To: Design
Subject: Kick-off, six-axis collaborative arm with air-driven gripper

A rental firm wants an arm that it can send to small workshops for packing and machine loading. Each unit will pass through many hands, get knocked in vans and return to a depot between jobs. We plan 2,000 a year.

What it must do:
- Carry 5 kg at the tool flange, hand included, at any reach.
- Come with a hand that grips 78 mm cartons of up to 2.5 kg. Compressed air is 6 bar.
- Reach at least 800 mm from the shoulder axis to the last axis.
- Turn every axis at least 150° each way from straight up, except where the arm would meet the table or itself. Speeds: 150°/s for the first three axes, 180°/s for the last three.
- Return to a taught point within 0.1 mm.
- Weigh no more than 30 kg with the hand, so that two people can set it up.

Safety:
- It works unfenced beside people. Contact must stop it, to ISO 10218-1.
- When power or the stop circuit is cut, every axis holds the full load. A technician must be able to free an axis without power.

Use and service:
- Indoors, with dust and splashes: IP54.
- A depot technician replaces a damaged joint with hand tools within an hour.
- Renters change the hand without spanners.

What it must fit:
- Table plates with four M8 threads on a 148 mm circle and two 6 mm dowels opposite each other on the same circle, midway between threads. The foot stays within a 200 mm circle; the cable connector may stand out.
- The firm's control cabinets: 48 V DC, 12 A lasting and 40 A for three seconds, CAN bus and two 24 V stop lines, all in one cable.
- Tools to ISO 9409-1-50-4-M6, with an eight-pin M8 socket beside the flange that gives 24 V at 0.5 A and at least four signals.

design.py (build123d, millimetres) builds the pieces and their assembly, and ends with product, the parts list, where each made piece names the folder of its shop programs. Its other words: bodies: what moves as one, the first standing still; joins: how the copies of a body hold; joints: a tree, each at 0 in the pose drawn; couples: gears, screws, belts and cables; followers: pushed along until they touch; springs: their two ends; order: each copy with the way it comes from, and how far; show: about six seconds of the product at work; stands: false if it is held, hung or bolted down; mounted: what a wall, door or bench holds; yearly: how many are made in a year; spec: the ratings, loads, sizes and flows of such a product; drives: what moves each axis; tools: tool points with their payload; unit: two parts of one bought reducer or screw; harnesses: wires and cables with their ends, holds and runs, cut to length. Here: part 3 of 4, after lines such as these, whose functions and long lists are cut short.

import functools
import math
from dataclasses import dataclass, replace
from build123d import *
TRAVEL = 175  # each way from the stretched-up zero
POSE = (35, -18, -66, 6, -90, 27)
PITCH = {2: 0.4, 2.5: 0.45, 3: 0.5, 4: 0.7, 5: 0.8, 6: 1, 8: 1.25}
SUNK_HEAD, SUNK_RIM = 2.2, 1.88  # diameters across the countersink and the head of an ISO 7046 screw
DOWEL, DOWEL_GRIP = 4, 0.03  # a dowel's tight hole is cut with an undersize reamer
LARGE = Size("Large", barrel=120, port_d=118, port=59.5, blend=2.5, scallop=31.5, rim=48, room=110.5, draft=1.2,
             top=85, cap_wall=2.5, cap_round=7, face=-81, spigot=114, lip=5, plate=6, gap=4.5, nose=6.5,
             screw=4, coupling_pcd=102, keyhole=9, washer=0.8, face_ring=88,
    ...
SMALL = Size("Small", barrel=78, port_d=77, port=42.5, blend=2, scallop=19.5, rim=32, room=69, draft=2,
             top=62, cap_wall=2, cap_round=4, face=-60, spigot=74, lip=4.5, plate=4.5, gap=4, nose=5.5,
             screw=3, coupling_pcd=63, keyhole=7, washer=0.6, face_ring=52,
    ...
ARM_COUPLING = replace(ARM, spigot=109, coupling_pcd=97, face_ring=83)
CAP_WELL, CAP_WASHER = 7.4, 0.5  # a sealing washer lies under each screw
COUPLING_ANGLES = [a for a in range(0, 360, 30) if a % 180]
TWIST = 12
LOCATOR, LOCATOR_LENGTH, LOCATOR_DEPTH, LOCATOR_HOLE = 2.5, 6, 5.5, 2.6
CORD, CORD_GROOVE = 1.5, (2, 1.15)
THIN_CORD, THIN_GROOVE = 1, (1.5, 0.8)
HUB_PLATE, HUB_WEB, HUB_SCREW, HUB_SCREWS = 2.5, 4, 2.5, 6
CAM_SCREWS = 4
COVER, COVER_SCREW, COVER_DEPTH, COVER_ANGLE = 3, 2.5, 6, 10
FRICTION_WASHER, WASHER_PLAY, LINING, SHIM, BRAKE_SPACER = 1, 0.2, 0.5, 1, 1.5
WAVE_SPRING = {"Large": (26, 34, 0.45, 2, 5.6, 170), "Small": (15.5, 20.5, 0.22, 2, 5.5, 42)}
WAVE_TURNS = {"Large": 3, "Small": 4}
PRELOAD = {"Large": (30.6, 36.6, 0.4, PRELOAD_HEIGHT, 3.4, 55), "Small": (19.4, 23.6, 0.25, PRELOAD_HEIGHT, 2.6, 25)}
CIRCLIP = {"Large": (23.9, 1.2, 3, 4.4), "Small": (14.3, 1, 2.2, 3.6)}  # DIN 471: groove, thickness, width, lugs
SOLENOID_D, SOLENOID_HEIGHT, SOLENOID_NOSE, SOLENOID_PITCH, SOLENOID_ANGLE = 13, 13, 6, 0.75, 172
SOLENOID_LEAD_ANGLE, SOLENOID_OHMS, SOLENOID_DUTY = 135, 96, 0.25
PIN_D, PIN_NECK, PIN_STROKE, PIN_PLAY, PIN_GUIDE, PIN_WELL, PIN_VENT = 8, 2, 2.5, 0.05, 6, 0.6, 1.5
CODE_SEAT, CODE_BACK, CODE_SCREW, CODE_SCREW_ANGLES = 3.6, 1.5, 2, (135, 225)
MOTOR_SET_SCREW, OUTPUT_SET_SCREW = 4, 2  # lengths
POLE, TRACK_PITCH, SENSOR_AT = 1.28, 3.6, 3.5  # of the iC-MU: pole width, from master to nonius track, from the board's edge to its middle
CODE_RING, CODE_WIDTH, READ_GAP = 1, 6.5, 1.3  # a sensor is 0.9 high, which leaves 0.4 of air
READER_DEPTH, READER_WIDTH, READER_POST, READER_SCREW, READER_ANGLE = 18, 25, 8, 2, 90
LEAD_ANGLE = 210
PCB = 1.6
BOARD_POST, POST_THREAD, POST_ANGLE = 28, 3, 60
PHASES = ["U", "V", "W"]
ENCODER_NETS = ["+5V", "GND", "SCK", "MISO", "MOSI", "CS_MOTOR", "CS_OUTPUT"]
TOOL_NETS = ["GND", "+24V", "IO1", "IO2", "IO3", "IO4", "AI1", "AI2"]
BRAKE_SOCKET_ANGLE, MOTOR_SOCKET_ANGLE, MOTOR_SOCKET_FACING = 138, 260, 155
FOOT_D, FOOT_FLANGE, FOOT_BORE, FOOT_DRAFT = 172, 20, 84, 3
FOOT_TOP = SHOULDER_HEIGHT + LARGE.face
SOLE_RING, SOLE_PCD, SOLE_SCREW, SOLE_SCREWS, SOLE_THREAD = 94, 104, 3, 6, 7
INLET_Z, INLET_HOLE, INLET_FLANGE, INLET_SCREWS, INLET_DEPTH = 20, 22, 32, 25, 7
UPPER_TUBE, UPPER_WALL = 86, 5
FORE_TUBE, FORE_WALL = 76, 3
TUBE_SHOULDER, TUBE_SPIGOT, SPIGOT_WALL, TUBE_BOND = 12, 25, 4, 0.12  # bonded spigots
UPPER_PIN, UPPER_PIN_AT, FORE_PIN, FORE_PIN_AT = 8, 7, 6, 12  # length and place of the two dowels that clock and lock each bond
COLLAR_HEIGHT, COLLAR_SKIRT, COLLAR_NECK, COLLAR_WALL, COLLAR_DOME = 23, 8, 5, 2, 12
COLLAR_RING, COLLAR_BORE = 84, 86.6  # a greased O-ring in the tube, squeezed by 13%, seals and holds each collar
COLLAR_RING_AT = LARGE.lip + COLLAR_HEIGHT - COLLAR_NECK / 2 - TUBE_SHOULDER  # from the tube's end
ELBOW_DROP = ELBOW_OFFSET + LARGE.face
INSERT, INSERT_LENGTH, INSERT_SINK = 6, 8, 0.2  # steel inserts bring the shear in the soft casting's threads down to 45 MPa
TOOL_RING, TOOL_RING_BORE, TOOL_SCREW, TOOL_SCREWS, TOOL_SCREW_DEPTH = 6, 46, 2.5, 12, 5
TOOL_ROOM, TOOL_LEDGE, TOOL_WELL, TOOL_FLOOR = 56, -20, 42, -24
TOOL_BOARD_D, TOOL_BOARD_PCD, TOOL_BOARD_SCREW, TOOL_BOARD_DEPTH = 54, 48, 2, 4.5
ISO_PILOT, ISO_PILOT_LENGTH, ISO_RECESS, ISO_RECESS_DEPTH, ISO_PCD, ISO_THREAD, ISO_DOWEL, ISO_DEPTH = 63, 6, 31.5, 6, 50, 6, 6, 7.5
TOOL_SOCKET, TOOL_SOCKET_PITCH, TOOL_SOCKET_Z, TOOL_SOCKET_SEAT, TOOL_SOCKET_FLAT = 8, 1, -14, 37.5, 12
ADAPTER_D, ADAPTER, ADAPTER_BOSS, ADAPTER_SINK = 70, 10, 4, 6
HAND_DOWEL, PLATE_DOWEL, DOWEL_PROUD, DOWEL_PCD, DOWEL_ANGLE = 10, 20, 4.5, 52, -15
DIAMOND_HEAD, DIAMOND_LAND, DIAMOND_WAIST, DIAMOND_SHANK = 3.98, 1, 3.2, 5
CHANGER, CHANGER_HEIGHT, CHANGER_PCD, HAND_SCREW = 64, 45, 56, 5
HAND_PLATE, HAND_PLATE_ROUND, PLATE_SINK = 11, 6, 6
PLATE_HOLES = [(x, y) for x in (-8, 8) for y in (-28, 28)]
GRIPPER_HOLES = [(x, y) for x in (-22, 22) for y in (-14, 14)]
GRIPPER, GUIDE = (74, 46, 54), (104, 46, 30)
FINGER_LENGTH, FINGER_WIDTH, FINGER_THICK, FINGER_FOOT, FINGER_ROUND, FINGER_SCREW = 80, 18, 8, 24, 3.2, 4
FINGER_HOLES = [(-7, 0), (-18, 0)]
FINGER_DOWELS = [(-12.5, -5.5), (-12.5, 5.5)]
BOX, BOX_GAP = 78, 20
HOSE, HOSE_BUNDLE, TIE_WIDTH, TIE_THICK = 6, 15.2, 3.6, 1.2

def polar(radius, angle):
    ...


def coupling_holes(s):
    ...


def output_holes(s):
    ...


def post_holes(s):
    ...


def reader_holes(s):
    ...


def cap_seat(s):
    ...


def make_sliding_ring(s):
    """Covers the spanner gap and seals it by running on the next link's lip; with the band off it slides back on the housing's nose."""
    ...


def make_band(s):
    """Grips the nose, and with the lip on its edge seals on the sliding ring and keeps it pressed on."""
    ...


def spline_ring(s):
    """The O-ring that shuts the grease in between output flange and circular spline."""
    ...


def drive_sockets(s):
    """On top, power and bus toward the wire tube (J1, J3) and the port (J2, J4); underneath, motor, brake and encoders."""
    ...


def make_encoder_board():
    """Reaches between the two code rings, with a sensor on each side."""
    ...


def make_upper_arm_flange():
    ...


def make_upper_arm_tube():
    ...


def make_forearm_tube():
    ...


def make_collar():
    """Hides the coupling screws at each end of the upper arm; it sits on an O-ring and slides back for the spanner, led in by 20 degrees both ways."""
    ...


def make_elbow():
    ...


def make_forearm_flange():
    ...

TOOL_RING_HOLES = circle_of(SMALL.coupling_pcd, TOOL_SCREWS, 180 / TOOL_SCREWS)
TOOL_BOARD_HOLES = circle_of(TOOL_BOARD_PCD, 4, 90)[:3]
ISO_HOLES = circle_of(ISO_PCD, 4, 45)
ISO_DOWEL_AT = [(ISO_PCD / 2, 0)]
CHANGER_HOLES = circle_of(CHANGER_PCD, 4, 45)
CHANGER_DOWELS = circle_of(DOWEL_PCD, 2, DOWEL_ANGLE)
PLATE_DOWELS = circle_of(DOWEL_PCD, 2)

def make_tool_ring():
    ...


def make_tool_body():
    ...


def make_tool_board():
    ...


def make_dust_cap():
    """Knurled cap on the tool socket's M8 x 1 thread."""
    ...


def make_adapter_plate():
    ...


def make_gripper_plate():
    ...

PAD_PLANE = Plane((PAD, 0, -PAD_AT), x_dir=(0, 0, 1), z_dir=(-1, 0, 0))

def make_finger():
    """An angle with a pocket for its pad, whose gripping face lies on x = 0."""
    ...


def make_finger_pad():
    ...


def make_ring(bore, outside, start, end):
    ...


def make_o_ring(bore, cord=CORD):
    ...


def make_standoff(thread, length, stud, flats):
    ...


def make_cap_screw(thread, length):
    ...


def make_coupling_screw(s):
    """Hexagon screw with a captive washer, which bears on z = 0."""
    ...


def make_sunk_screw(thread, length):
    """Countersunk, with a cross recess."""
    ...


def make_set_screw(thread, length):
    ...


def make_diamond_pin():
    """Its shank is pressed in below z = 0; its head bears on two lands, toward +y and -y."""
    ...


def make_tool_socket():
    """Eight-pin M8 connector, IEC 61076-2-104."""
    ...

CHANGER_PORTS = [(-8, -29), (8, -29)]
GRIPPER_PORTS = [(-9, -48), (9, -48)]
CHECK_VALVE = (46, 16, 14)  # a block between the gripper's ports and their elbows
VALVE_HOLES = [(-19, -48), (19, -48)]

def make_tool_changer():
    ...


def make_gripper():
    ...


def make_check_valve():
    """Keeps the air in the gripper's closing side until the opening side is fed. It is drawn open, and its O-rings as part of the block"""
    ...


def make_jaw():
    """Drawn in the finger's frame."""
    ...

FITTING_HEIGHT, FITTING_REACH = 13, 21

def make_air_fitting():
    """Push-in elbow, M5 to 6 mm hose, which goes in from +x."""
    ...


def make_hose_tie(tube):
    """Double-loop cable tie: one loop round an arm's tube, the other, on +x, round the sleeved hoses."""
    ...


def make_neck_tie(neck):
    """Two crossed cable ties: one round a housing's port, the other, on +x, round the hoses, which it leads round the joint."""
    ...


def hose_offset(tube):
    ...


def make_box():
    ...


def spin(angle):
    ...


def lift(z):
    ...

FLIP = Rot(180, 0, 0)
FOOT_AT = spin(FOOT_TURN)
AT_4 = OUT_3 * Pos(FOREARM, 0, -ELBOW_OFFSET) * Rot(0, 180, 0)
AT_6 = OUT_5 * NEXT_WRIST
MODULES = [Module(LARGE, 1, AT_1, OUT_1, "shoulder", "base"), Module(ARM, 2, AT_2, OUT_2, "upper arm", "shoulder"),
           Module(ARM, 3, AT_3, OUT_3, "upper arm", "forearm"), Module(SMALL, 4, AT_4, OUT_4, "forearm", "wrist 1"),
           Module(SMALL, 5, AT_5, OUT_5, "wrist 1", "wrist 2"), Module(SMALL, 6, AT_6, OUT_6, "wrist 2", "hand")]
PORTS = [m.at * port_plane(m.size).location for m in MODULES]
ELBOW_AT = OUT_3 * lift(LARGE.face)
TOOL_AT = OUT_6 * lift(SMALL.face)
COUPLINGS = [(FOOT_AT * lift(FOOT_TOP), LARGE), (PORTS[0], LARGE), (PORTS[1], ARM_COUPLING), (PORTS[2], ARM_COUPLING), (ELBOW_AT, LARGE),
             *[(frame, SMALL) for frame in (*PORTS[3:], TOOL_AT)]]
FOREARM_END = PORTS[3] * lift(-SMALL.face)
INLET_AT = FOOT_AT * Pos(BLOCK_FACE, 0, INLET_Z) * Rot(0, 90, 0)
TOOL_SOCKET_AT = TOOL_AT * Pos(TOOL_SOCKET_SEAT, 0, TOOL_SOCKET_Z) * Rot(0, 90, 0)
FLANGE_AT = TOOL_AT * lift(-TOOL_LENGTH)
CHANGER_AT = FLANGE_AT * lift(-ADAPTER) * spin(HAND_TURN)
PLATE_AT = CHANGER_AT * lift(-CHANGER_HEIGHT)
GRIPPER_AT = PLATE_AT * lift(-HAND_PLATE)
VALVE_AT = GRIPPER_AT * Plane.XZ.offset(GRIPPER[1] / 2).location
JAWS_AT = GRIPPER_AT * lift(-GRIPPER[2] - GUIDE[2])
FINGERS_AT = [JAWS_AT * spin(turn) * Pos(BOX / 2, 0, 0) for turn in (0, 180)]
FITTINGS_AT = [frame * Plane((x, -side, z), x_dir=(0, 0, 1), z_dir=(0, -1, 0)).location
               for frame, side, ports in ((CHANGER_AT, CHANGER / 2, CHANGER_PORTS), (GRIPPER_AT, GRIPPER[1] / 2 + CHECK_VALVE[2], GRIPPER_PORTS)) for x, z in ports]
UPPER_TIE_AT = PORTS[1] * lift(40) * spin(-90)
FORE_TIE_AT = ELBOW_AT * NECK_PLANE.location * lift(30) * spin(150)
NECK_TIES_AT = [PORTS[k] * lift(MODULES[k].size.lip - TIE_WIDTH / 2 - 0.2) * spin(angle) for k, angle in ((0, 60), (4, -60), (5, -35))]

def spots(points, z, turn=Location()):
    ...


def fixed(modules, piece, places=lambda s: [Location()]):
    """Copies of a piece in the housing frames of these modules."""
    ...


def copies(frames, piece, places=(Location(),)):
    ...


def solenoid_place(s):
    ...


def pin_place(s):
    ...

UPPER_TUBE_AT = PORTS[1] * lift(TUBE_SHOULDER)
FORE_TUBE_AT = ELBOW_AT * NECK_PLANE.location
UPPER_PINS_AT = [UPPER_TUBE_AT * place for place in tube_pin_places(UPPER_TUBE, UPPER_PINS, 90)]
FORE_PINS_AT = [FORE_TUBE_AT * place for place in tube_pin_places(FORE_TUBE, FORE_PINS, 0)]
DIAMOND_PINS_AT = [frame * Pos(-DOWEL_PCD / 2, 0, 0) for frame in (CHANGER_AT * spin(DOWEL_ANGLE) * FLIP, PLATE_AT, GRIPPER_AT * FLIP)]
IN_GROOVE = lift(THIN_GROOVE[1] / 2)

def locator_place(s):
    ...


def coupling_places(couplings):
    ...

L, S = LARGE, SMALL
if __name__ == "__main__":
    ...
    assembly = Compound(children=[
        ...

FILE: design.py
        *fixed(MODULES, make_standoff(READER_SCREW, READER_POST, 3, 4), lambda s: spots(reader_holes(s), s.cover)),  # Encoder standoff
        *fixed(MODULES, make_encoder_board(), lambda s: [spin(READER_ANGLE) * Pos(s.reader, 0, s.cover + READER_POST)]),  # Encoder board
        *fixed(MODULES, make_cap_screw(READER_SCREW, 5), lambda s: spots(reader_holes(s), s.cover + READER_POST + PCB)),  # Encoder screw
        *fixed(MODULES, make_standoff(POST_THREAD, BOARD_POST, 6, 5.5), lambda s: spots(post_holes(s), s.deck, spin(30))),  # Board standoff
        *fixed(MODULES, make_ring(3.2, 7, 0, CAP_WASHER), lambda s: spots(post_holes(s), cap_seat(s) + s.cap_wall)),  # Cap washer
        *fixed(MODULES, make_cap_screw(POST_THREAD, 8), lambda s: spots(post_holes(s), cap_seat(s) + s.cap_wall + CAP_WASHER)),  # Cap screw

        *copies(coupling_places(COUPLINGS[:5]), make_coupling_screw(L)),  # Large coupling screw
        *copies(coupling_places(COUPLINGS[5:]), make_coupling_screw(S)),  # Small coupling screw
        *copies([frame * locator_place(s) for frame, s in COUPLINGS], make_set_screw(LOCATOR, LOCATOR_LENGTH)),  # Locating screw

        *copies(PORTS[1:3], make_upper_arm_flange()),  # Upper arm flange
        *copies(PORTS[1:3], make_o_ring(ARM_COUPLING.face_ring, THIN_CORD), [IN_GROOVE]),  # Arm coupling O-ring
        UPPER_TUBE_AT * make_upper_arm_tube(),  # Upper arm tube-1
        *copies(UPPER_PINS_AT, make_ring(0, DOWEL, 0, UPPER_PIN)),  # Upper arm dowel
        *copies(PORTS[1:3], make_o_ring(COLLAR_RING), [lift(TUBE_SHOULDER + COLLAR_RING_AT)]),  # Collar O-ring
        *copies(PORTS[1:3], make_collar(), [lift(L.lip)]),  # Collar
        ELBOW_AT * make_elbow(),  # Elbow-1
        *copies([ELBOW_AT], make_ring(L.screw, INSERT, -INSERT_LENGTH, 0), spots(coupling_holes(L), -INSERT_SINK)),  # Elbow insert
        FORE_TUBE_AT * make_forearm_tube(),  # Forearm tube-1
        *copies(FORE_PINS_AT, make_ring(0, DOWEL, 0, FORE_PIN)),  # Forearm dowel
        PORTS[3] * make_forearm_flange(),  # Forearm flange-1
        PORTS[3] * IN_GROOVE * make_o_ring(S.face_ring, THIN_CORD),  # Small coupling O-ring-4
        FOREARM_END * make_sliding_ring(S),  # Small sliding ring-4
        FOREARM_END * make_band(S),  # Small band-4

        TOOL_AT * make_tool_ring(),  # Tool ring-1
        TOOL_AT * make_tool_body(),  # Tool body-1
        *copies([TOOL_AT], make_sunk_screw(TOOL_SCREW, 10), spots(TOOL_RING_HOLES, 0)),  # Tool ring screw
        TOOL_AT * lift(TOOL_LEDGE) * make_tool_board(),  # Tool board-1
        *copies([TOOL_AT], make_cap_screw(TOOL_BOARD_SCREW, 5), spots(TOOL_BOARD_HOLES, TOOL_LEDGE + PCB)),  # Tool board screw
        TOOL_SOCKET_AT * make_tool_socket(),  # Tool socket-1
        TOOL_SOCKET_AT * lift(1.5) * make_dust_cap(),  # Dust cap-1

        FLANGE_AT * make_adapter_plate(),  # Adapter plate-1
        FLANGE_AT * Pos(*ISO_DOWEL_AT[0], -9) * make_ring(0, ISO_DOWEL, 0, 14),  # Adapter dowel-1
        *copies([FLANGE_AT], make_cap_screw(ISO_THREAD, 10), spots(ISO_HOLES, ADAPTER_SINK - ADAPTER, FLIP)),  # Adapter screw
        CHANGER_AT * make_tool_changer(),  # Tool changer-1
        *copies([CHANGER_AT], make_ring(0, DOWEL, 0, HAND_DOWEL), spots(CHANGER_DOWELS[:1], -DOWEL_PROUD)),  # Hand dowel
        *copies([CHANGER_AT], make_cap_screw(HAND_SCREW, 30), spots(CHANGER_HOLES, -22, FLIP)),  # Changer screw
        PLATE_AT * make_gripper_plate(),  # Gripper plate-1
        PLATE_AT * Pos(*PLATE_DOWELS[0], DOWEL_PROUD - PLATE_DOWEL) * make_ring(0, DOWEL, 0, PLATE_DOWEL),  # Plate dowel-1
        *copies(DIAMOND_PINS_AT, make_diamond_pin()),  # Diamond pin
        *copies([PLATE_AT], make_cap_screw(FINGER_SCREW, 20), spots(PLATE_HOLES, -HAND_PLATE, FLIP)),  # Plate screw
        *copies([PLATE_AT], make_cap_screw(HAND_SCREW, 12), spots(GRIPPER_HOLES, -PLATE_SINK)),  # Gripper screw
        GRIPPER_AT * make_gripper(),  # Gripper-1
        *copies(FINGERS_AT, make_jaw()),  # Gripper jaw
        *copies(FINGERS_AT, make_finger()),  # Finger
        *copies(FINGERS_AT, make_finger_pad(), [PAD_PLANE.location]),  # Finger pad
        *copies(FINGERS_AT, make_ring(0, DOWEL, 0, HAND_DOWEL), spots(FINGER_DOWELS, DOWEL_PROUD - HAND_DOWEL)),  # Hand dowel
        *copies(FINGERS_AT, make_cap_screw(FINGER_SCREW, 16), spots(FINGER_HOLES, -FINGER_THICK, FLIP)),  # Finger screw
        VALVE_AT * make_check_valve(),  # Check valve-1
        *copies([VALVE_AT], make_cap_screw(3, 20), spots(VALVE_HOLES, CHECK_VALVE[2])),  # Valve screw
        *copies(FITTINGS_AT, make_air_fitting()),  # Air fitting
        JAWS_AT * lift(-BOX_GAP) * make_box(),  # Box-1
        UPPER_TIE_AT * make_hose_tie(UPPER_TUBE),  # Upper arm tie-1
        FORE_TIE_AT * make_hose_tie(FORE_TUBE),  # Forearm tie-1
        NECK_TIES_AT[0] * make_neck_tie(L.port_d),  # Shoulder tie-1
        *copies(NECK_TIES_AT[1:], make_neck_tie(S.port_d)),  # Wrist tie
    ])


# ---- Names of the copies
def point(frame, x=0, y=0, z=0):
    return [round(v, 3) for v in (frame * Pos(x, y, z)).position]


def way(frame, x=0, y=0, z=0):
    return [round(v, 6) for v in ((frame * Pos(x, y, z)).position - frame.position).normalized()]


def named(piece, count, batch=0):
    return [f"{piece}-{batch * count + k + 1}" for k in range(count)]


def many(m, piece, count):
    """A module's copies of a piece; a name in lower case is that of a piece which comes in two sizes."""
    shared = piece[0].isupper() and piece != "O-ring"
    return named(piece, count, m.number - 1) if shared else named(f"{m.size.name} {piece}", count, (m.number - 1) % 3)


def one(m, piece):
    return many(m, piece, 1)[0]


def each(m, *pieces):
    return [one(m, piece) for piece in pieces]


HOUSINGS = ["Base housing-1", *named("Arm housing", 2), *named("Wrist housing", 3)]
TIES = {"Shoulder tie-1": HOUSINGS[0], "Upper arm tie-1": "Upper arm tube-1", "Forearm tie-1": "Forearm tube-1", "Wrist tie-1": HOUSINGS[4], "Wrist tie-2": HOUSINGS[5]}
DOWELLED = {**{f"Upper arm flange-{k + 1}": named("Upper arm dowel", 2, k) for k in (0, 1)},
            "Elbow-1": named("Forearm dowel", 2), "Forearm flange-1": named("Forearm dowel", 2, 1),
            "Adapter plate-1": ["Adapter dowel-1", "Hand dowel-1", "Diamond pin-1"], "Gripper plate-1": ["Plate dowel-1", "Diamond pin-2", "Diamond pin-3"],
            **{f"Finger-{k}": [f"Hand dowel-{2 * k}", f"Hand dowel-{2 * k + 1}"] for k in (1, 2)}}
PORT_COUPLING = (1, 2, 3, 5, 6, 7)  # the nine couplings count from the foot's; these are in the modules' ports


def coupling_screws(k):
    return named("Large coupling screw", len(COUPLING_ANGLES), k) if k < 5 else named("Small coupling screw", len(COUPLING_ANGLES), k - 5)


def coupling(k):
    return [*coupling_screws(k), f"Locating screw-{k + 1}"]


# ---- Pieces
ORANGE, BLACK, BRIGHT = "#f08514 paint", "black anodised", "aluminium"


def made(name, material, finish, **more):
    return {name: {"folder": name.lower().replace(" ", "_"), "material": material, "finish": finish, **more}}


def unit(name, material, finish, grams, **more):
    return {"bought": name, "material": material, "finish": finish, "grams": grams, **more}


def threads(points, d, start, end, male=False, pitch=None, plane=Plane.XY):
    return [{"male": male, "d": d, "pitch": pitch or PITCH[d], "from": point(plane.location, x, y, start), "to": point(plane.location, x, y, end)} for x, y in points]


def standoff(thread, length, stud, flats, grams):
    return unit(f"nickel-plated hexagon spacer M{thread} x {length}, stud {stud}, {flats} across flats", "brass", "nickel", grams,
                threads=threads([(0, 0)], thread, 0, -stud, male=True) + threads([(0, 0)], thread, length, length - 2 * thread))


def sunk_screw(thread, length, grams):
    return unit(f"cross-recessed countersunk screw, ISO 7046 M{thread} x {length}, A2", "stainless steel", "stainless steel", grams,
                threads=threads([(0, 0)], thread, (1 - SUNK_HEAD) * thread / 2, -length, male=True))


def wave_washer(bore, outside, sheet, high, free, newtons, grams, kind="wave spring washer"):
    return unit(f"{kind} {bore} x {outside} x {sheet}, free height {free}, {newtons} N at {high}", "spring steel", "bright steel", grams, flexible=True)

def module_pieces(s, reducer, motor, bearing, grams):
    n, (groove, thick, _, _) = s.name, CIRCLIP[s.name]
    race = s.gear + s.spline_width
    tube_bearing = "thin section ball bearing {} x {} x {}, sealed".format(*s.tube_bearing)
    code_ring = f"magnetic nonius code ring {s.code_ring} x {s.code_bore:g} x {CODE_RING}, {s.pole_pairs} and {s.pole_pairs - 1} pole pairs of {POLE}"
    return {
        **made(f"{n} cap", "PC-ABS", "black plastic"),
        **made(f"{n} gasket", "foam", "black rubber"),
        **made(f"{n} sliding ring", "acetal (POM)", "black plastic"),
        **made(f"{n} band", "rubber NBR", "black rubber"),
        **made(f"{n} rotor shaft", "steel C45", "blackened steel"),
        **made(f"{n} motor support", "aluminium 6061-T6", BRIGHT),
        **made(f"{n} seal plate", "aluminium 6061-T6", BRIGHT),
        **made(f"{n} output flange", "aluminium 7075-T6", BLACK),
        **made(f"{n} tube hub", "aluminium 6061-T6", BRIGHT),
        **made(f"{n} wire tube", "aluminium 6061-T6", BRIGHT),
        **made(f"{n} motor code hub", "aluminium 6061-T6", BRIGHT),
        **made(f"{n} output code hub", "aluminium 6061-T6", BRIGHT),
        **made(f"{n} wire bush", "silicone", "#e8e6df plastic"),
        **made(f"{n} brake spacer", "phosphor bronze", "bronze"),
        **made(f"{n} friction washer", "stainless steel 304", "stainless steel"),
        **made(f"{n} brake disc", "stainless steel 420", "stainless steel"),
        **made(f"{n} brake cover", "aluminium 5052-H32", BRIGHT),
        **made(f"{n} drive board", "FR4", "green"),
        f"{n} stator": unit(motor, "laminated silicon steel", "steel", grams["stator"]),
        f"{n} windings": unit(motor, "copper, potted", "copper", grams["windings"]),
        f"{n} rotor": unit(motor, "steel ring with neodymium magnets", "nickel", grams["rotor"]),
        f"{n} flexspline": unit(reducer, "alloy steel", "bright steel", grams["flexspline"]),
        f"{n} circular spline": unit(reducer, "ductile iron", "grey steel", grams["spline"]),
        f"{n} wave generator": unit(reducer, "bearing steel", "bright steel", grams["cam"]),
        f"{n} crossed roller outer ring": unit(reducer, "bearing steel", "blackened steel", grams["outer"]),
        f"{n} crossed roller inner ring": unit(reducer, "bearing steel", "bright steel", grams["inner"], threads=threads(output_holes(s), s.screw, race, race + 9)),
        f"{n} bearing inner ring": {"bought": bearing},
        f"{n} bearing outer ring": {"bought": bearing},
        f"{n} lip seal": unit("rotary shaft seal {} x {} x {}, NBR".format(*s.seal), "rubber NBR", "black rubber", grams["seal"]),
        f"{n} O-ring": {"bought": f"ORING {s.o_ring}x{CORD}"},
        f"{n} wave spring": wave_washer(*WAVE_SPRING[n], grams["spring"], f"wave spring of {WAVE_TURNS[n]} turns, crest to crest,"),
        f"{n} brake lining": unit("clutch friction facing {} x {} x {}, resin-bonded, asbestos-free, dry friction 0.4".format(*s.lining, LINING),
                                  "phenolic friction material", "#4a4038 plastic", grams["lining"]),
        f"{n} brake shim": unit(f"shim ring {s.bearing[0]} x {s.shim} x {SHIM}, steel, DIN 988", "steel", "bright steel", grams["shim"]),
        f"{n} preload washer": wave_washer(*PRELOAD[n], grams["preload"]),
        f"{n} circlip": unit(f"shaft circlip DIN 471 {s.bearing[0]} x {thick}, groove {groove} x {thick + 0.1:.1f}", "spring steel", "blackened spring steel", grams["circlip"]),
        f"{n} motor code ring": unit(code_ring, "ferrite on stainless steel", "grey steel", grams["code"]),
        f"{n} output code ring": unit(code_ring, "ferrite on stainless steel", "grey steel", grams["code"]),
        **{f"{n} tube bearing {side} ring": unit(tube_bearing, "bearing steel", "bright steel", grams[f"tube {side}"]) for side in ("inner", "outer")},
        **{f"{n} {place} O-ring": {"bought": f"ORING {bore}x{THIN_CORD}"}
           for place, bore in (("spline", spline_ring(s)), ("bearing", s.bearing[1]), ("coupling", s.face_ring))},
        f"{n} cap standoff": standoff(POST_THREAD, s.cap_post, 6, 5.5, grams["standoff"]),
        f"{n} coupling screw": unit(f"hexagon head screw with captive washer, ISO 10644 M{s.screw} x {s.lengths[0]}, class 10.9", "steel", "blackened steel",
                                    grams["screw"], threads=threads([(0, 0)], s.screw, 0, s.washer - s.lengths[0], male=True)),
        f"{n} reducer screw": {"bought": f"ISO4762 M{s.screw}x{s.lengths[1]}"},
        f"{n} output screw": {"bought": f"ISO4762 M{s.screw}x{s.lengths[2]}"},
        f"{n} support screw": {"bought": f"ISO4762 M{s.screw}x{s.lengths[3]}"},
        f"{n} cam screw": {"bought": f"ISO4762 M{s.cam_screw}x{s.lengths[4]}"},
    }


SOLENOID = (f"tubular push solenoid {SOLENOID_D} x {SOLENOID_HEIGHT} with through rod and 55 degree cone, 12 V, 1.5 W continuous, "
            f"3 N at stroke {PIN_STROKE} on a pulse of four times that voltage")
GRIPPER_UNIT = "parallel gripper with double-acting air cylinder, 10 mm a jaw, 140 N at 6 bar"
PIECES = {
    **made("Foot", "aluminium 6061-T6", BLACK),
    **made("Sole cover", "aluminium 5052-H32", BLACK),
    **made("Base housing", "aluminium A380", ORANGE),
    **made("Arm housing", "aluminium A380", ORANGE),
    **made("Wrist housing", "aluminium A380", ORANGE),
    **module_pieces(LARGE, "strain wave reducer, hat unit 25 with crossed roller bearing, 121 to 1, 133 N m, peak 207 N m",
                    "frameless servo motor 85 x 23, 16 poles, 48 V, wound for 3100 rpm, 1.7 N m, peak 4 N m", "BEARING 6805 2RS",
                    {"stator": 291, "windings": 170, "rotor": 191, "flexspline": 110, "spline": 160, "cam": 180, "outer": 450, "inner": 430, "lining": 0.3, "shim": 3.7,
                     "seal": 5, "spring": 4, "preload": 1, "circlip": 1.9, "code": 5.6, "standoff": 3.3, "screw": 2.2, "tube inner": 1.3, "tube outer": 1.8}),
    **module_pieces(SMALL, "strain wave reducer, hat unit 14 with crossed roller bearing, 101 to 1, 13.5 N m, peak 34 N m",
                    "frameless servo motor 50 x 14, 16 poles, 48 V, 3800 rpm, 0.42 N m, peak 1.2 N m", "BEARING 6802 2RS",
                    {"stator": 69, "windings": 43, "rotor": 49, "flexspline": 48, "spline": 37, "cam": 31, "outer": 175, "inner": 120, "lining": 0.13, "shim": 1.3,
                     "seal": 2.6, "spring": 1, "preload": 0.28, "circlip": 0.72, "code": 2.6, "standoff": 1.8, "screw": 0.9, "tube inner": 0.7, "tube outer": 1.3}),
    **made("Brake pin", "alloy steel 42CrMo4", "blackened steel"),
    **made("Pin spring", "spring steel", "bright steel"),
    **made("Encoder board", "FR4", "green"),
    **made("Upper arm flange", "aluminium 7075-T6", BLACK),
    **made("Upper arm tube", "aluminium 6063-T6", ORANGE),
    **made("Collar", "PC-ABS", "black plastic"),
    **made("Elbow", "aluminium A356", ORANGE),
    **made("Forearm tube", "aluminium 6063-T6", ORANGE),
    **made("Forearm flange", "aluminium 7075-T6", BLACK),
    **made("Tool ring", "aluminium 6061-T6", BLACK),
    **made("Tool body", "aluminium 6061-T6", BLACK),
    **made("Tool board", "FR4", "green"),
    **made("Dust cap", "aluminium 6061-T6", BRIGHT),
    **made("Adapter plate", "aluminium 6061-T6", BRIGHT),
    **made("Gripper plate", "aluminium 6061-T6", BRIGHT),
    **made("Finger", "aluminium 6061-T6", BRIGHT),
    **made("Finger pad", "rubber NBR", "black rubber"),
    "Solenoid": unit(SOLENOID, "steel and copper", "zinc steel", 10, threads=threads([(0, 0)], SOLENOID_NOSE, 0, -COVER, True, SOLENOID_PITCH)),
    "Solenoid plunger": unit(SOLENOID, "steel", "bright steel", 2.3),
    "Elbow insert": unit(f"self-locking thread insert, M{LARGE.screw} in M{INSERT}, {INSERT_LENGTH} long", "steel", "zinc steel", 0.9,
                         threads=threads([(0, 0)], INSERT, 0, -INSERT_LENGTH, True) + threads([(0, 0)], LARGE.screw, 0, -INSERT_LENGTH)),
    "Encoder standoff": standoff(READER_SCREW, READER_POST, 3, 4, 0.9),
    "Board standoff": standoff(POST_THREAD, BOARD_POST, 6, 5.5, 6.2),
    "Inlet": unit("circular connector 24, square-flange socket, 3 pins of 25 A and 4 of 5 A, pin 3 earthed to its shell", "zinc alloy", "nickel", 38, threads=threads([(0, 0)], 24, 7, 16, True, 1.5)),
    "Plug": unit("circular connector 24, cable plug, 3 pins of 25 A and 4 of 5 A", "zinc alloy", "nickel", 75, threads=threads([(0, 0)], 24, 7, 16, False, 1.5)),
    "Tool socket": unit("circular connector M8 A, 8 pins, panel, with leads, 30 V, 1.5 A", "brass, nickel plated", "nickel", 4,
                        threads=threads([(0, 0)], TOOL_SOCKET, 0, -7, True, TOOL_SOCKET_PITCH) + threads([(0, 0)], TOOL_SOCKET, 1.5, 5, True, TOOL_SOCKET_PITCH)),
    "Tool changer": unit("pneumatic tool changer 64, both halves locked, kept locked by a spring without air, unlocked by air at 6 bar", "aluminium", BLACK, 480,
                         threads=threads(PLATE_HOLES, FINGER_SCREW, -CHANGER_HEIGHT, 11 - CHANGER_HEIGHT) + threads(CHANGER_PORTS, 5, CHANGER / 2, CHANGER / 2 - 6, plane=Plane.XZ)),
    "Gripper": unit(GRIPPER_UNIT, "aluminium", BLACK, 680,
                    threads=threads(GRIPPER_HOLES, HAND_SCREW, 0, -10) + threads(VALVE_HOLES, 3, GRIPPER[1] / 2, GRIPPER[1] / 2 - 8, plane=Plane.XZ)),
    "Check valve": unit("pilot-operated check valve block for a gripper's two ports, M5, 6 bar, with O-rings", "aluminium", BLACK, 30,
                        threads=threads(GRIPPER_PORTS, 5, CHECK_VALVE[2], CHECK_VALVE[2] - 6)),
    "Gripper jaw": unit(GRIPPER_UNIT, "hardened steel", "grey steel", 90, threads=threads(FINGER_HOLES, FINGER_SCREW, 0, 10)),
    "Air fitting": unit("push-in elbow M5, 6 mm tube, 10 bar", "pbt and brass", "black plastic", 6.7, threads=threads([(0, 0)], 5, 0, -4, True)),
    "Box": unit("carton 78 x 78 x 78", "card", "#1c64a8 paint", 40, prop=True),
    **{f"{arm} tie": unit("double-loop cable tie 370 x 3.6", "PA6", "black plastic", 1.8, flexible=True) for arm in ("Upper arm", "Forearm")},
    "Shoulder tie": unit("two crossed cable ties, 400 and 100 x 3.6", "PA6", "black plastic", 2.4, flexible=True),
    "Wrist tie": unit("two crossed cable ties, 300 and 100 x 3.6", "PA6", "black plastic", 1.7, flexible=True),
    "Collar O-ring": {"bought": f"ORING {COLLAR_RING}x{CORD}"},
    "Arm coupling O-ring": {"bought": f"ORING {ARM_COUPLING.face_ring}x{THIN_CORD}"},
    **{f"{place} dowel": {"bought": f"ISO2338 {DOWEL}x{length}"}
       for place, length in (("Upper arm", UPPER_PIN), ("Forearm", FORE_PIN), ("Hand", HAND_DOWEL), ("Plate", PLATE_DOWEL))},
    "Diamond pin": unit(f"diamond locating pin, hardened, head {DOWEL} f7 x {DOWEL_PROUD} with lands of {DIAMOND_LAND}, shank {DOWEL} m6 x {DIAMOND_SHANK}",
                        "hardened steel", "bright steel", 0.8),
    "Motor hub screw": {"bought": f"ISO4026 M{CODE_SCREW}x{MOTOR_SET_SCREW}", "finish": "stainless steel"},
    "Output hub screw": {"bought": f"ISO4026 M{CODE_SCREW}x{OUTPUT_SET_SCREW}", "finish": "stainless steel"},
    "Sole O-ring": {"bought": f"ORING {SOLE_RING}x{CORD}"},
    "Sole screw": {"bought": "ISO4762 M3x8"},
    "Foot washer": {"bought": "ISO7089 M8"},
    "Foot bolt": unit("socket head table bolt, 8 mm thread, class 12.9, drawn down to the table's face", "steel", "zinc steel", 13),
    "Inlet screw": {"bought": "ISO4762 M3x8"},
    "Hub screw": sunk_screw(HUB_SCREW, 6, 0.3),
    "Cover screw": {"bought": "ISO4762 M2.5x8"},
    "Encoder screw": {"bought": "ISO4762 M2x5"},
    "Cap washer": {"bought": "NYLON M3", "finish": "black plastic"},
    "Cap screw": {"bought": "ISO4762 M3x8", "finish": "blackened steel"},
    "Locating screw": {"bought": f"ISO4026 M{LOCATOR}x{LOCATOR_LENGTH}", "finish": "stainless steel"},
    "Tool ring screw": sunk_screw(TOOL_SCREW, 10, 0.4),
    "Tool board screw": {"bought": "ISO4762 M2x5"},
    "Adapter dowel": {"bought": "ISO2338 6x14"},
    "Adapter screw": {"bought": "ISO4762 M6x10"},
    "Changer screw": {"bought": "ISO4762 M5x30"},
    "Plate screw": {"bought": "ISO4762 M4x20"},
    "Gripper screw": {"bought": "ISO4762 M5x12"},
    "Valve screw": {"bought": "ISO4762 M3x20"},
    "Finger screw": {"bought": "ISO4762 M4x16"},
}


# ---- Bodies, joins and joints
def bodies():
    links = {
        "base": ["Foot-1", *named("Foot washer", 4), *named("Foot bolt", 4), "Inlet-1", *named("Inlet screw", 4), "Plug-1", *coupling(0),
                 "Sole O-ring-1", "Sole cover-1", *named("Sole screw", SOLE_SCREWS)],
        "shoulder": ["Shoulder tie-1"],
        "upper arm": ["Upper arm tube-1", *named("Upper arm flange", 2), *named("Collar O-ring", 2), *named("Collar", 2), "Upper arm tie-1",
                      *named("Upper arm dowel", 4), *named("Arm coupling O-ring", 2)],
        "forearm": ["Elbow-1", "Forearm tie-1", "Forearm tube-1", "Forearm flange-1", "Small sliding ring-4", "Small band-4", *coupling(4),
                    *named("Forearm dowel", 4), "Small coupling O-ring-4", *named("Elbow insert", len(COUPLING_ANGLES))],
        "wrist 1": ["Wrist tie-1"],
        "wrist 2": ["Wrist tie-2"],
        "hand": ["Tool ring-1", "Tool body-1", *named("Tool ring screw", TOOL_SCREWS), "Tool board-1", *named("Tool board screw", 3), "Tool socket-1",
                 "Dust cap-1", *coupling(8), "Adapter plate-1", "Adapter dowel-1", *named("Adapter screw", 4), "Tool changer-1", *named("Changer screw", 4),
                 "Gripper plate-1", *named("Plate screw", 4), *named("Gripper screw", 4), "Gripper-1", "Check valve-1", *named("Valve screw", 2), *named("Air fitting", 4), "Box-1",
                 "Hand dowel-1", "Plate dowel-1", *named("Diamond pin", 3)],
        **{f"finger {k + 1}": [f"Gripper jaw-{k + 1}", f"Finger-{k + 1}", f"Finger pad-{k + 1}", *named("Finger screw", 2, k), *DOWELLED[f"Finger-{k + 1}"]]
           for k in range(2)},
    }
    for m in MODULES:
        front, rear = many(m, "bearing outer ring", 2)
        mouth, back = many(m, "wire bush", 2)
        links[m.housing_link] += [
            HOUSINGS[m.number - 1], rear, back, *coupling(PORT_COUPLING[m.number - 1]),
            *each(m, "cap", "gasket", "sliding ring", "band", "stator", "windings", "motor support", "seal plate", "lip seal", "O-ring",
                  "flexspline", "crossed roller outer ring", "brake cover", "drive board", "Solenoid", "Pin spring", "Encoder board"),
            *many(m, "support screw", 4), *many(m, "reducer screw", m.size.gear_screws), *many(m, "Cover screw", 3), *many(m, "Encoder standoff", 2),
            *many(m, "Encoder screw", 2), *many(m, "Board standoff", 3), *many(m, "cap standoff", 3), *many(m, "Cap washer", 3), *many(m, "Cap screw", 3)]
        links[m.output_link] += [
            front, mouth, *each(m, "crossed roller inner ring", "circular spline", "preload washer", "output flange", "tube hub", "wire tube", "output code ring"),
            *each(m, "spline O-ring", "bearing O-ring", "coupling O-ring", "tube bearing inner ring", "output code hub"),
            *many(m, "output screw", m.size.gear_screws), *many(m, "Hub screw", HUB_SCREWS), *many(m, "Output hub screw", 2)]
        links[f"rotor {m.number}"] = [
            *each(m, "rotor shaft", "rotor", "wave generator", "brake spacer", "wave spring", "circlip", "motor code ring", "motor code hub", "tube bearing outer ring"),
            *many(m, "bearing inner ring", 2), *many(m, "friction washer", 2), *many(m, "brake lining", 2), one(m, "brake shim"),
            *many(m, "cam screw", CAM_SCREWS), *many(m, "Motor hub screw", 2)]
        links[f"brake disc {m.number}"] = each(m, "brake disc")
        links[f"brake pin {m.number}"] = each(m, "Brake pin")
        links[f"plunger {m.number}"] = each(m, "Solenoid plunger")
    return links


def module_joins(m):
    housing, shaft = HOUSINGS[m.number - 1], one(m, "rotor shaft")
    rear = many(m, "bearing outer ring", 2)[1]
    mouth, back = many(m, "wire bush", 2)
    return [[one(m, "stator"), housing, "glue"], [one(m, "rotor"), shaft, "glue"], [*each(m, "motor code ring", "motor code hub"), "glue"],
            [*each(m, "wire tube", "tube hub"), "glue"], [*each(m, "output code ring", "output code hub"), "glue"],
            *[[inner, shaft, "press"] for inner in many(m, "bearing inner ring", 2)],
            [rear, one(m, "motor support"), "glue"], [*each(m, "lip seal", "seal plate"), "press"],
            [mouth, one(m, "wire tube"), "press"], [back, one(m, "drive board"), "press"], [one(m, "band"), housing, "press"],
            *[[lining, washer, "glue"] for lining, washer in zip(many(m, "brake lining", 2), many(m, "friction washer", 2))],
            [one(m, "circlip"), shaft, "snap"]]


def module_joints(m):
    """Joints 1 and 2 stand on their outputs and turn their housings; the others turn their outputs."""
    n, angle = m.number, POSE[m.number - 1]
    on, moves = (m.output_link, m.housing_link) if n < 3 else (m.housing_link, m.output_link)
    axis = {"at": point(m.at), "axis": way(m.at, z=1)}
    return [{"name": f"axis {n}", "type": "hinge", "on": on, "moves": moves, **axis, "range": [-TRAVEL - angle, TRAVEL - angle]},
            {"name": f"motor {n}", "type": "hinge", "on": m.housing_link, "moves": f"rotor {n}", **axis},
            {"name": f"brake slip {n}", "type": "hinge", "on": f"rotor {n}", "moves": f"brake disc {n}", **axis,
             "holds_by": [many(m, "brake lining", 2)[1], one(m, "brake disc")]},
            {"name": f"brake {n}", "type": "slide", "on": m.housing_link, "moves": f"plunger {n}",
             "at": point(m.at * solenoid_place(m.size)[0]), "axis": way(m.at, z=1), "range": [0, PIN_STROKE]},
            {"name": f"pin {n}", "type": "slide", "on": m.housing_link, "moves": f"brake pin {n}",
             "at": point(m.at * pin_place(m.size)[0]), "axis": way(m.at, z=1), "range": [0, PIN_STROKE]}]


# ---- Order of assembly; screws inside the joints and in the couplings are set with medium thread locker
# Brake discs, lined washers, wave springs and shims are degreased, and fitted dry with clean gloves
# Rings and collars stay slid back, and bands off, until a coupling is tight; here they are put straight on their seats
def put(names, frame, travel, x=0, y=0, z=0):
    return {"put": [names] if isinstance(names, str) else names, "from": way(frame, x, y, z), "travel": travel}


def module_steps(m):
    s, n, far = m.size, m.number, m.size.top - m.size.face
    bearings = list(zip(many(m, "bearing inner ring", 2), many(m, "bearing outer ring", 2)))
    mouth, back = many(m, "wire bush", 2)
    washers, linings = many(m, "friction washer", 2), many(m, "brake lining", 2)

    def front(names):
        return put(names, m.at, far, z=-1)

    def rear(names):
        return put(names, m.at, far, z=1)

    def set_screws(piece, frame):
        return [put(name, frame, s.code_ring / 2, *polar(1, angle)) for name, angle in zip(many(m, piece, 2), CODE_SCREW_ANGLES)]

    return [
        {"group": f"shaft {n}", "steps": [{"put": each(m, "rotor shaft")}, front(each(m, "rotor")), rear(list(bearings[1]))]},
        {"group": f"seal {n}", "steps": [{"put": each(m, "seal plate")}, front(each(m, "lip seal")), front(each(m, "O-ring"))]},
        {"group": f"tube {n}", "steps": [{"put": each(m, "tube hub")}, rear(each(m, "wire tube"))]},
        {"group": f"flange {n}", "steps": [{"put": each(m, "output flange")}, {"put": each(m, "bearing O-ring"), "in_place": "opened"},
                                           rear(each(m, "spline O-ring")), front(each(m, "coupling O-ring"))]},
        {"group": f"lower facing {n}", "steps": [{"put": washers[:1]}, rear(linings[0])]},
        {"group": f"upper facing {n}", "steps": [{"put": washers[1:]}, front(linings[1])]},
        {"group": f"motor code {n}", "steps": [{"put": each(m, "motor code hub")}, rear(each(m, "motor code ring")),
                                               front(each(m, "tube bearing inner ring", "tube bearing outer ring")), *set_screws("Motor hub screw", m.at)]},
        {"group": f"output code {n}", "steps": [{"put": each(m, "output code hub")}, front(each(m, "output code ring")), *set_screws("Output hub screw", m.out)]},
        {"group": f"joint {n}", "steps": [
            {"put": [HOUSINGS[n - 1]]}, front(each(m, "stator", "windings")), rear(f"@shaft {n}"), rear(each(m, "motor support")),
            rear(many(m, "support screw", 4)), front(f"@seal {n}"),
            front(each(m, "flexspline", "crossed roller outer ring", "crossed roller inner ring", "circular spline", "wave generator")),
            front(many(m, "reducer screw", s.gear_screws)), front(many(m, "cam screw", CAM_SCREWS)), front(list(bearings[0])),
            *[front(name) for name in each(m, "preload washer", "band", "sliding ring")], front(f"@flange {n}"), front(many(m, "output screw", s.gear_screws)),
            front(f"@tube {n}"), front(many(m, "Hub screw", HUB_SCREWS)),
            *[rear(name) for name in (one(m, "brake spacer"), f"@lower facing {n}", one(m, "brake disc"), f"@upper facing {n}",
                                      *each(m, "wave spring", "brake shim", "circlip"), f"@motor code {n}", *each(m, "Pin spring", "Brake pin", "brake cover"))],
            rear(many(m, "Cover screw", 3)), rear(many(m, "Encoder standoff", 2)),
            rear(each(m, "Solenoid", "Solenoid plunger")), rear(each(m, "Encoder board")), rear(many(m, "Encoder screw", 2)),
            rear(f"@output code {n}"), rear(many(m, "Board standoff", 3)), rear(each(m, "drive board")),
            rear(many(m, "cap standoff", 3)), rear(back), front(mouth), put(coupling_screws(PORT_COUPLING[n - 1]), m.at, 20, x=1)]}]


def couple(group, k, side):
    """Screw heads through the keyholes, a twist, and the locating screw; side is 1 where the keyhole flange is the half that moves."""
    frame = COUPLINGS[k][0]
    return [{**put(f"@{group}", frame, 30, z=side), "turn": {"at": point(frame), "axis": way(frame, z=1), "angle": -side * TWIST}},
            put(f"Locating screw-{k + 1}", frame, 10, x=1)]


def collar_back(k):
    return {"aside": {f"Collar-{k}": [COLLAR_HEIGHT * v for v in way(PORTS[k], z=1)]}}


ORDER = [
    {"put": ["Foot-1"]}, {"group": "inlet", "steps": [{"put": ["Inlet-1"]}]}, put("@inlet", INLET_AT, 30, z=1), put(named("Inlet screw", 4), INLET_AT, 30, z=1),
    put(coupling_screws(0), FOOT_AT, 20, z=1),
    *module_steps(MODULES[0]), *couple("joint 1", 0, 1),
    *[put(names, FOOT_AT, 20, z=-1) for names in ("Sole O-ring-1", "Sole cover-1", named("Sole screw", SOLE_SCREWS))],
    put(named("Foot washer", 4), FOOT_AT, 40, z=1), put(named("Foot bolt", 4), FOOT_AT, 60, z=1),
    *module_steps(MODULES[1]), *couple("joint 2", 1, 1),
    {"group": "upper arm", "steps": [{"put": ["Upper arm tube-1"]},
                                     *[put(f"{piece}-{k}", PORTS[k], 50, z=-1) for piece in ("Collar", "Upper arm flange", "Arm coupling O-ring") for k in (1, 2)],
                                     *[put(f"Upper arm dowel-{k + 1}", frame, 10, z=-1) | collar_back(k // 2 + 1) for k, frame in enumerate(UPPER_PINS_AT)],
                                     {"put": named("Collar O-ring", 2), "in_place": "opened"}]},
    *couple("upper arm", 2, 1),
    *module_steps(MODULES[2]), *couple("joint 3", 3, -1),
    {"group": "forearm", "steps": [{"put": ["Elbow-1"]}, *[put(names, ELBOW_AT, 20, z=1) for names in (named("Elbow insert", len(COUPLING_ANGLES)), coupling_screws(4))],
                                   *[put(name, ELBOW_AT, 50, x=1) for name in ("Forearm tube-1", "Forearm flange-1", "Small band-4", "Small sliding ring-4",
                                                                               "Small coupling O-ring-4")],
                                   *[put(f"Forearm dowel-{k + 1}", frame, 10, z=-1) for k, frame in enumerate(FORE_PINS_AT)]]},
    *couple("forearm", 4, -1),
    *module_steps(MODULES[3]), *couple("joint 4", 5, -1),
    *module_steps(MODULES[4]), *couple("joint 5", 6, -1),
    *module_steps(MODULES[5]), *couple("joint 6", 7, -1),
    {"group": "tool end", "steps": [
        {"put": ["Tool body-1"]}, put("Tool board-1", TOOL_AT, 30, z=1), put(named("Tool board screw", 3), TOOL_AT, 30, z=1),
        put("Tool socket-1", TOOL_AT, 20, x=1), put("Dust cap-1", TOOL_AT, 20, x=1), put("Tool ring-1", TOOL_AT, 20, z=1),
        put(named("Tool ring screw", TOOL_SCREWS), TOOL_AT, 20, z=1), put(coupling_screws(8), TOOL_AT, 20, z=1)]},
    *couple("tool end", 8, -1),
    *[put(names, m.at, 60, z=1) for m in MODULES for names in (one(m, "gasket"), one(m, "cap"), many(m, "Cap washer", 3), many(m, "Cap screw", 3))],
    {"group": "adapter", "steps": [{"put": ["Adapter plate-1"]}, put("Adapter dowel-1", FLANGE_AT, 20, z=1),
                                   put(["Hand dowel-1", "Diamond pin-1"], FLANGE_AT, 20, z=-1)]},
    *[put(names, FLANGE_AT, 60, z=-1) for names in ("@adapter", named("Adapter screw", 4), "Tool changer-1", named("Changer screw", 4))],
    {"group": "plate", "steps": [{"put": ["Gripper plate-1"]}, put(["Plate dowel-1", "Diamond pin-2"], PLATE_AT, 20, z=1),
                                 put("Diamond pin-3", PLATE_AT, 20, z=-1)]},
    *[{"group": f"dowelled finger {k}", "steps": [{"put": [f"Finger-{k}"]}, put(DOWELLED[f"Finger-{k}"], JAWS_AT, 20, z=1),
                                                  put(f"Finger pad-{k}", FINGERS_AT[k - 1], 30, x=-1)]} for k in (1, 2)],
    {"group": "gripper", "steps": [{"put": ["Gripper-1", *named("Gripper jaw", 2)]}, put("@plate", PLATE_AT, 20, z=1),
                                   put(named("Gripper screw", 4), PLATE_AT, 30, z=1)]},
    *[put(names, FLANGE_AT, 110, z=-1)
      for names in ("@gripper", named("Plate screw", 4), "@dowelled finger 1", "@dowelled finger 2", named("Finger screw", 4), "Box-1")],
    put("Check valve-1", CHANGER_AT, 20, y=-1), put(named("Valve screw", 2), CHANGER_AT, 30, y=-1),
    put(named("Air fitting", 4), CHANGER_AT, 20, y=-1), put("Plug-1", INLET_AT, 30, z=1),
    {"put": list(TIES), "in_place": "tied"},
]


# ---- Wiring
# +48V  12 A without end and 40 A for three seconds, passed from drive board to drive board. The cabinet, which is left out, has a slow
#       12 A breaker, burns off what the motors feed back, and cuts the rail when its stop circuit opens.
#       Each wrist's board takes the rail through a slow 6.3 A fuse, and only behind the first of these do the wires get thinner
#       Each brake solenoid takes 0.5 A of it to pull in and 0.13 A to hold, through the resettable fuse F2, the brake leads, Q7 and Q8
# RUN_A, RUN_B  24 V, 2 mA a joint, from the two channels of the cabinet's stop circuit, in the bus plugs as far as the last joint
#       A lowering arm feeds the rail, but cannot feed these. When either opens, the bridge is blocked and the brake applies without the controller:
#       A opens Q7 and stops the step-down, B opens Q8 and shuts the gate drivers down. The cabinet tries each alone at every start
# +12V  1 A, from the step-down on each drive board: the gate drivers. It also stops when the rail falls under 40 V, and takes Q7's and Q8's drive with it
# +5V   0.16 A, from +12V: both encoder sensors through the encoder lead; +3V3 from it for controller and bus
# +24V  0.8 A, from the fused step-down on the tool board: the tool socket, with four protected outputs and two analogue inputs.
#       Supply and outputs are off until commanded. The tool board's +3V3 has a converter of its own on the rail, which a short at the socket leaves running
# Each motor hangs on the three half bridges of its own board, which limits it to 15 A (wrists 5 A) at the reducer's peak torque.
# Earth and the cable's screen end on the inlet's shell, which its screws bond to the foot. The valves that switch the hand's air stand under the table.
RAIL_AMPS, WRIST_FUSE = 12, 6.3
MOTOR_LEADS = {"Large": ("AWG16 silicone", 11.5, 2.9), "Small": ("AWG22 silicone", 3.5, 1.7)}
POWER_WIRE, FUSED_WIRE, BUS_WIRE, STOP_WIRE = "AWG16 silicone", "AWG20 silicone", "AWG26 silicone", "AWG28 silicone"
CUT_LENGTHS = {"Large": {"motor": 56, "brake": 32, "encoders": 20, "J1": 33, "J3": 33, "J2": 32, "J4": 46, "tube": 148},
               "Small": {"motor": 40, "brake": 24, "encoders": 20, "J1": 20, "J3": 21, "J2": 21, "J4": 30, "tube": 112}}
TABLE_HOLE = 200  # from axis 1, in line with the inlet


def twisted(*via):
    return {"via": list(via), "cover": "twisted"}


def sleeved(*via):
    return {"via": list(via), "cover": "sleeve"}


def plug(m, ref):
    return {"board": one(m, "drive board"), "ref": ref, "out": way(m.at, *polar(1, drive_sockets(m.size)[ref][2]))}


def module_harnesses(m):
    s, n, cut = m.size, m.number, CUT_LENGTHS[m.size.name]
    wire, amps, pitch = MOTOR_LEADS[s.name]
    lead, coil = polar(s.lead_r, LEAD_ANGLE), m.at * solenoid_place(s)[0] * spin(SOLENOID_LEAD_ANGLE)
    colours = ("red", "black", "yellow", "green", "blue", "white", "grey")
    return [
        {"name": f"Motor {n}", "after": one(m, "drive board"),
         "ends": {"motor": {"on": one(m, "windings"), "by": "lead", "at": point(m.at, *lead, s.stator_at + s.stator[2] + s.stator[3]),
                            "out": way(m.at, z=1), "row": way(m.at, *polar(-1, LEAD_ANGLE)), "pitch": pitch},
                  "drive": {**plug(m, "J5"), "fitted_in_place": True}},
         "runs": [sleeved("motor", cut["motor"], point(m.at, *lead, s.cover), "drive")],
         "wires": [[phase, f"motor.{k}", f"drive.{k}", f"{wire} {colour}", amps] for k, (phase, colour) in enumerate(zip(PHASES, colours), 1)]},
        {"name": f"Brake {n}", "after": one(m, "drive board"),
         "ends": {"coil": {"on": one(m, "Solenoid"), "by": "lead", "at": point(coil, SOLENOID_D / 2, 0, 9), "out": way(coil, x=1), "row": way(coil, y=1), "pitch": 1.25},
                  "drive": plug(m, "J6")},
         "runs": [["coil", cut["brake"], point(m.at, *polar(s.pin_r + 14, BRAKE_SOCKET_ANGLE + 15), s.cover + 11), "drive"]],
         "wires": [["COIL", "coil.1", "drive.1", "AWG28 PTFE red", 0.13], ["BRAKE", "coil.2", "drive.2", "AWG28 PTFE black", 0.13]]},
        {"name": f"Encoders {n}", "after": one(m, "drive board"),
         "ends": {"sensors": {"board": one(m, "Encoder board"), "ref": "J1", "after": many(m, "Encoder screw", 2)[0]}, "drive": plug(m, "J7")},
         "runs": [["sensors", cut["encoders"], point(m.at, *polar(s.reader + READER_DEPTH + 8, READER_ANGLE), s.cover + 8), "drive"]],
         "wires": [[net, f"sensors.{k}", f"drive.{k}", f"AWG30 PTFE {colour}", 0.1] for k, (net, colour) in enumerate(zip(ENCODER_NETS, colours), 1)]}]


def through_tube(m, side):
    """Half of a link: from a drive board down the joint's axis, where the wires twist between two bushes."""
    s, cut, (mouth, back) = m.size, CUT_LENGTHS[m.size.name], many(m, "wire bush", 2)
    return ({f"{side} power": plug(m, "J1"), f"{side} bus": {**plug(m, "J3"), "fitted_in_place": True}},
            {f"{side} bush": {"by": back, "at": point(m.at, z=s.board + PCB - 1), "along": way(m.at, z=-1)},
             side: {"by": mouth, "at": point(m.at, z=s.face + 1), "along": way(m.at, z=-1)}},
            [[f"{side} power", cut["J1"], f"{side} bush"], twisted(f"{side} bus", cut["J3"], f"{side} bush"), twisted(f"{side} bush", cut["tube"], side)], [])


def through_port(m, side):
    """Half of a link: from a drive board down the housing's wall and out through the port's window."""
    s, cut, r = m.size, CUT_LENGTHS[m.size.name], (m.size.room - m.size.bundle) / 2
    return ({f"{side} power": plug(m, "J2"), f"{side} bus": plug(m, "J4")},
            {side: {"by": "tape", "on": HOUSINGS[m.number - 1], "at": point(m.at, r, 0, s.board - 6), "along": way(m.at, z=-1)}},
            [[f"{side} power", cut["J2"], side], twisted(f"{side} bus", cut["J4"], point(m.at, r - 8, 5, s.board + 6), side)],
            [point(m.at, r - 1.5, 0, s.deck), point(m.at, r - 1.5, 0, s.support - 3), point(m.at, r + 3, 0, 3)])


def power_and_bus(wire, amps, plus="+48V", stop_lines=True):
    stop = [["RUN_A", "near bus.3", "far bus.3", f"{STOP_WIRE} grey", 0.02], ["RUN_B", "near bus.4", "far bus.4", f"{STOP_WIRE} brown", 0.02]]
    return [[plus, "near power.1", "far power.1", f"{wire} red", amps], ["GND", "near power.2", "far power.2", f"{wire} black", amps],
            ["CANH", "near bus.1", "far bus.1", f"{BUS_WIRE} white", 0.05], ["CANL", "near bus.2", "far bus.2", f"{BUS_WIRE} blue", 0.05],
            *(stop if stop_lines else [])]


def link(number, after, wire, amps, near, far, run, stop_lines=True):
    """Power, bus and stop lines from one board to the next; the bus pair is twisted from plug to plug, and laid up with the power wires.
    The run gives the free length and any points between the two halves."""
    plus = "+48V>FEED" if far[0]["far power"]["board"].startswith(SMALL.name) else "+48V"
    between = [twisted("near", run[0], *near[3], *run[1:], *far[3][::-1], "far")] if run else []
    return {"name": f"Link {number}", "after": after, "ends": near[0] | far[0], "holds": near[1] | far[1], "runs": [*near[2], *between, *far[2]],
            "wires": power_and_bus(wire, amps, plus, stop_lines)}


def later(half, k):
    """A half that is fed in while its coupling is still open, and taped and plugged once that is shut."""
    return (*[{name: item | {"after": f"Locating screw-{k}"} for name, item in items.items()} for items in half[:2]], *half[2:])


def foot_plugs(side, facing, other):
    """The two plug pairs, which lie against the foot's wall where a hand reaches them from below."""
    return {f"{side} {name}": {"on": "Foot-1", "by": kind, "at": point(FOOT_AT, 0, y * (FOOT_BORE / 2 - 7), INLET_Z), "out": way(FOOT_AT, facing),
                               "row": way(FOOT_AT, z=1), "mates": f"{other} {name}"} for name, kind, y in (("power", "XT60", 1), ("bus", "JST SM 4", -1))}


INLET_LEADS = {
    "name": "Inlet leads", "after": "Inlet-1",
    "ends": {f"near {name}": {"on": "Inlet-1", "by": "solder", "at": point(INLET_AT, 0, y, -10), "out": way(INLET_AT, z=-1), "row": way(FOOT_AT, z=1), "pitch": 5}
             for name, y in (("power", 3), ("bus", -3))} | foot_plugs("far", 1, "Link 1.near"),
    "holds": {"near": {"at": point(INLET_AT, z=-36), "along": way(INLET_AT, z=-1)}},
    "runs": [["near power", 26, "near"], twisted("near bus", 26, "near"), ["near", 56, "far power"], twisted("near", 60, "far bus")],
    "wires": power_and_bus(POWER_WIRE, RAIL_AMPS)}
FOOT_PLUGS = (foot_plugs("near", -1, "Inlet leads.far"), {"fork": {"at": point(FOOT_AT, z=FOOT_TOP - 5), "along": way(FOOT_AT, z=1)}},
              [["near power", 64, point(FOOT_AT, -26, 14, INLET_Z), "fork"], twisted("near bus", 64, point(FOOT_AT, -24, -16, INLET_Z), "fork"),
               twisted("fork", 6, "far")], [])
TOOL_PLUGS = ({f"far {name}": {"board": "Tool board-1", "ref": ref} for name, ref in (("power", "J1"), ("bus", "J2"))},
              {}, [["far power", 70, "near"], twisted("far bus", 70, "near")], [])

# A link is drawn through its joint's open wire tube on the bench, before the bushes go in; the crimped contacts then snap into the bus plug.
M1, M2, M3, M4, M5, M6 = MODULES
LINKS = [
    link(1, one(M1, "drive board"), POWER_WIRE, RAIL_AMPS, later(FOOT_PLUGS, 1), through_tube(M1, "far"), []),
    link(2, one(M2, "drive board"), POWER_WIRE, 11, later(through_port(M1, "near"), 2), through_tube(M2, "far"), [65]),
    link(3, "Locating screw-3", POWER_WIRE, 9, through_port(M2, "near"), later(through_port(M3, "far"), 4), [420, point(PORTS[1], z=30), point(PORTS[2], z=30)]),
    link(4, one(M3, "drive board"), POWER_WIRE, 5, through_tube(M3, "near"), later(through_port(M4, "far"), 6),
         [420, point(ELBOW_AT, 30, 0, -ELBOW_DROP), point(PORTS[3], z=30)]),
    link(5, one(M4, "drive board"), FUSED_WIRE, 4, through_tube(M4, "near"), later(through_port(M5, "far"), 7), [50]),
    link(6, one(M5, "drive board"), FUSED_WIRE, 2.5, through_tube(M5, "near"), later(through_port(M6, "far"), 8), [50]),
    link(7, one(M6, "drive board"), FUSED_WIRE, 0.7, through_tube(M6, "near"), TOOL_PLUGS, [], stop_lines=False)]

TOOL_LEADS = {
    "name": "Tool socket", "after": "Tool socket-1",
    "ends": {"socket": {"on": "Tool socket-1", "by": "lead", "at": point(TOOL_SOCKET_AT, z=-7), "out": way(TOOL_SOCKET_AT, z=-1),
                        "row": way(TOOL_AT, y=1), "pitch": 0.8},
             "board": {"board": "Tool board-1", "ref": "J3", "fitted_in_place": True}},
    "runs": [["socket", 32, "board"]],
    "wires": [[net, f"socket.{k}", f"board.{k}", f"AWG28 PTFE {colour}", 0.8 if k < 3 else 0.1]
              for k, (net, colour) in enumerate(zip(TOOL_NETS, ("white", "brown", "green", "yellow", "grey", "pink", "blue", "red")), 1)]}

CABINET_CABLE = {
    "name": "Cabinet cable",
    "ends": {"plug": {"on": "Inlet-1", "drawn": "Plug-1", "by": "M23 7", "at": point(INLET_AT, z=64), "out": way(INLET_AT, z=1)},
             "table": {"by": "open", "at": point(FOOT_AT, TABLE_HOLE + 10, 0, 5), "out": way(FOOT_AT, -1, 0, 0.4)}},
    "runs": [["plug", 61, "table"]],
    "cables": [{"kind": "3x2.5 + 4x0.25 screened cable", "d": 10, "from": "plug", "to": "table",
                "cores": [["+48V", "1", "1", "red 2.5 mm2", RAIL_AMPS], ["GND", "2", "2", "black 2.5 mm2", RAIL_AMPS],
                          ["PE", "3", "3", "green-yellow 2.5 mm2", 0],
                          ["CANH", "4", "4", "white 0.25 mm2", 0.05], ["CANL", "5", "5", "blue 0.25 mm2", 0.05],
                          ["RUN_A", "6", "6", "grey 0.25 mm2", 0.02], ["RUN_B", "7", "7", "brown 0.25 mm2", 0.02]]}]}

# The hoses belong to the hand. Between two ties lies a loop that is long enough for the joint's whole travel
WRIST_LOOP = [point(AT_6, 38, 85, 22), point(AT_6, 29, 106, -12)]

AIR_HOSES = {
    "name": "Air hoses",
    "ends": {"table": {"by": "open", "at": point(FOOT_AT, TABLE_HOLE - 10, 20, 9), "out": way(FOOT_AT, -0.75, 0, 0.9)},
             **{f"port {k}": {"on": f"Air fitting-{k}", "by": "fitting", "at": point(frame, FITTING_REACH, 0, FITTING_HEIGHT), "out": way(frame, x=1)}
                for k, frame in enumerate(FITTINGS_AT, 1)}},
    "holds": {"shoulder": {"by": "Shoulder tie-1", "at": point(NECK_TIES_AT[0], hose_offset(LARGE.port_d)), "along": way(NECK_TIES_AT[0], y=-1)},
              "upper arm": {"by": "Upper arm tie-1", "at": point(UPPER_TIE_AT, hose_offset(UPPER_TUBE)), "along": way(UPPER_TIE_AT, z=1)},
              "forearm": {"by": "Forearm tie-1", "at": point(FORE_TIE_AT, hose_offset(FORE_TUBE)), "along": way(FORE_TIE_AT, z=1)},
              "wrist 1": {"by": "Wrist tie-1", "at": point(NECK_TIES_AT[1], hose_offset(SMALL.port_d)), "along": way(NECK_TIES_AT[1], y=1)},
              "wrist 2": {"by": "Wrist tie-2", "at": point(NECK_TIES_AT[2], hose_offset(SMALL.port_d)), "along": way(NECK_TIES_AT[2], y=-1)},
              "gripper": {"at": point(AT_6, 27, 59, -117), "along": way(AT_6, -0.1, -0.6, -0.8)}},
    "runs": [sleeved("table", 620, [120, -5, 85], [70, 110, 90], [-20, 150, 50], [-75, 80, 50], "shoulder"),
             sleeved("shoulder", 410, [-120, 70, 220], [-170, 120, 170], [-160, 50, 165], "upper arm"),
             sleeved("upper arm", 570, [-125, -35, 380], [-95, 10, 470], [0, 10, 490], [40, -90, 490], "forearm"),
             sleeved("forearm", 500, point(AT_4, 170, -110, -30), point(AT_4, 60, -170, -35), point(AT_4, -20, -110, -50), "wrist 1"),
             sleeved("wrist 1", 355, point(AT_4, 90, 40, -55), point(AT_4, 30, 100, -55), point(AT_4, -45, 70, -55), "wrist 2"),
             ["wrist 2", 266, *WRIST_LOOP, "port 1"], ["wrist 2", 266, *WRIST_LOOP, "port 2"],
             sleeved("wrist 2", 268, point(AT_6, 38, 88, 26), point(AT_6, 26, 114, -20), "gripper"),
             ["gripper", 76, "port 3"], ["gripper", 74, "port 4"]],
    "cables": [{"kind": "PU hose 6x4 light blue", "d": HOSE, "from": "table", "to": f"port {k}"} for k in range(1, 5)]}

HARNESSES = [*[harness for m in MODULES for harness in module_harnesses(m)], INLET_LEADS, *LINKS, TOOL_LEADS, CABINET_CABLE, AIR_HOSES]

PAYLOAD = 5  # kg at the flange, hand included
WORK_PIECE = 2.5  # kg at most between the fingers, 209 beyond the flange: with the hand it asks 12.6 of wrist 1's 13.5 N m
GRIP_POINT = point(JAWS_AT, z=-BOX_GAP - BOX / 2)
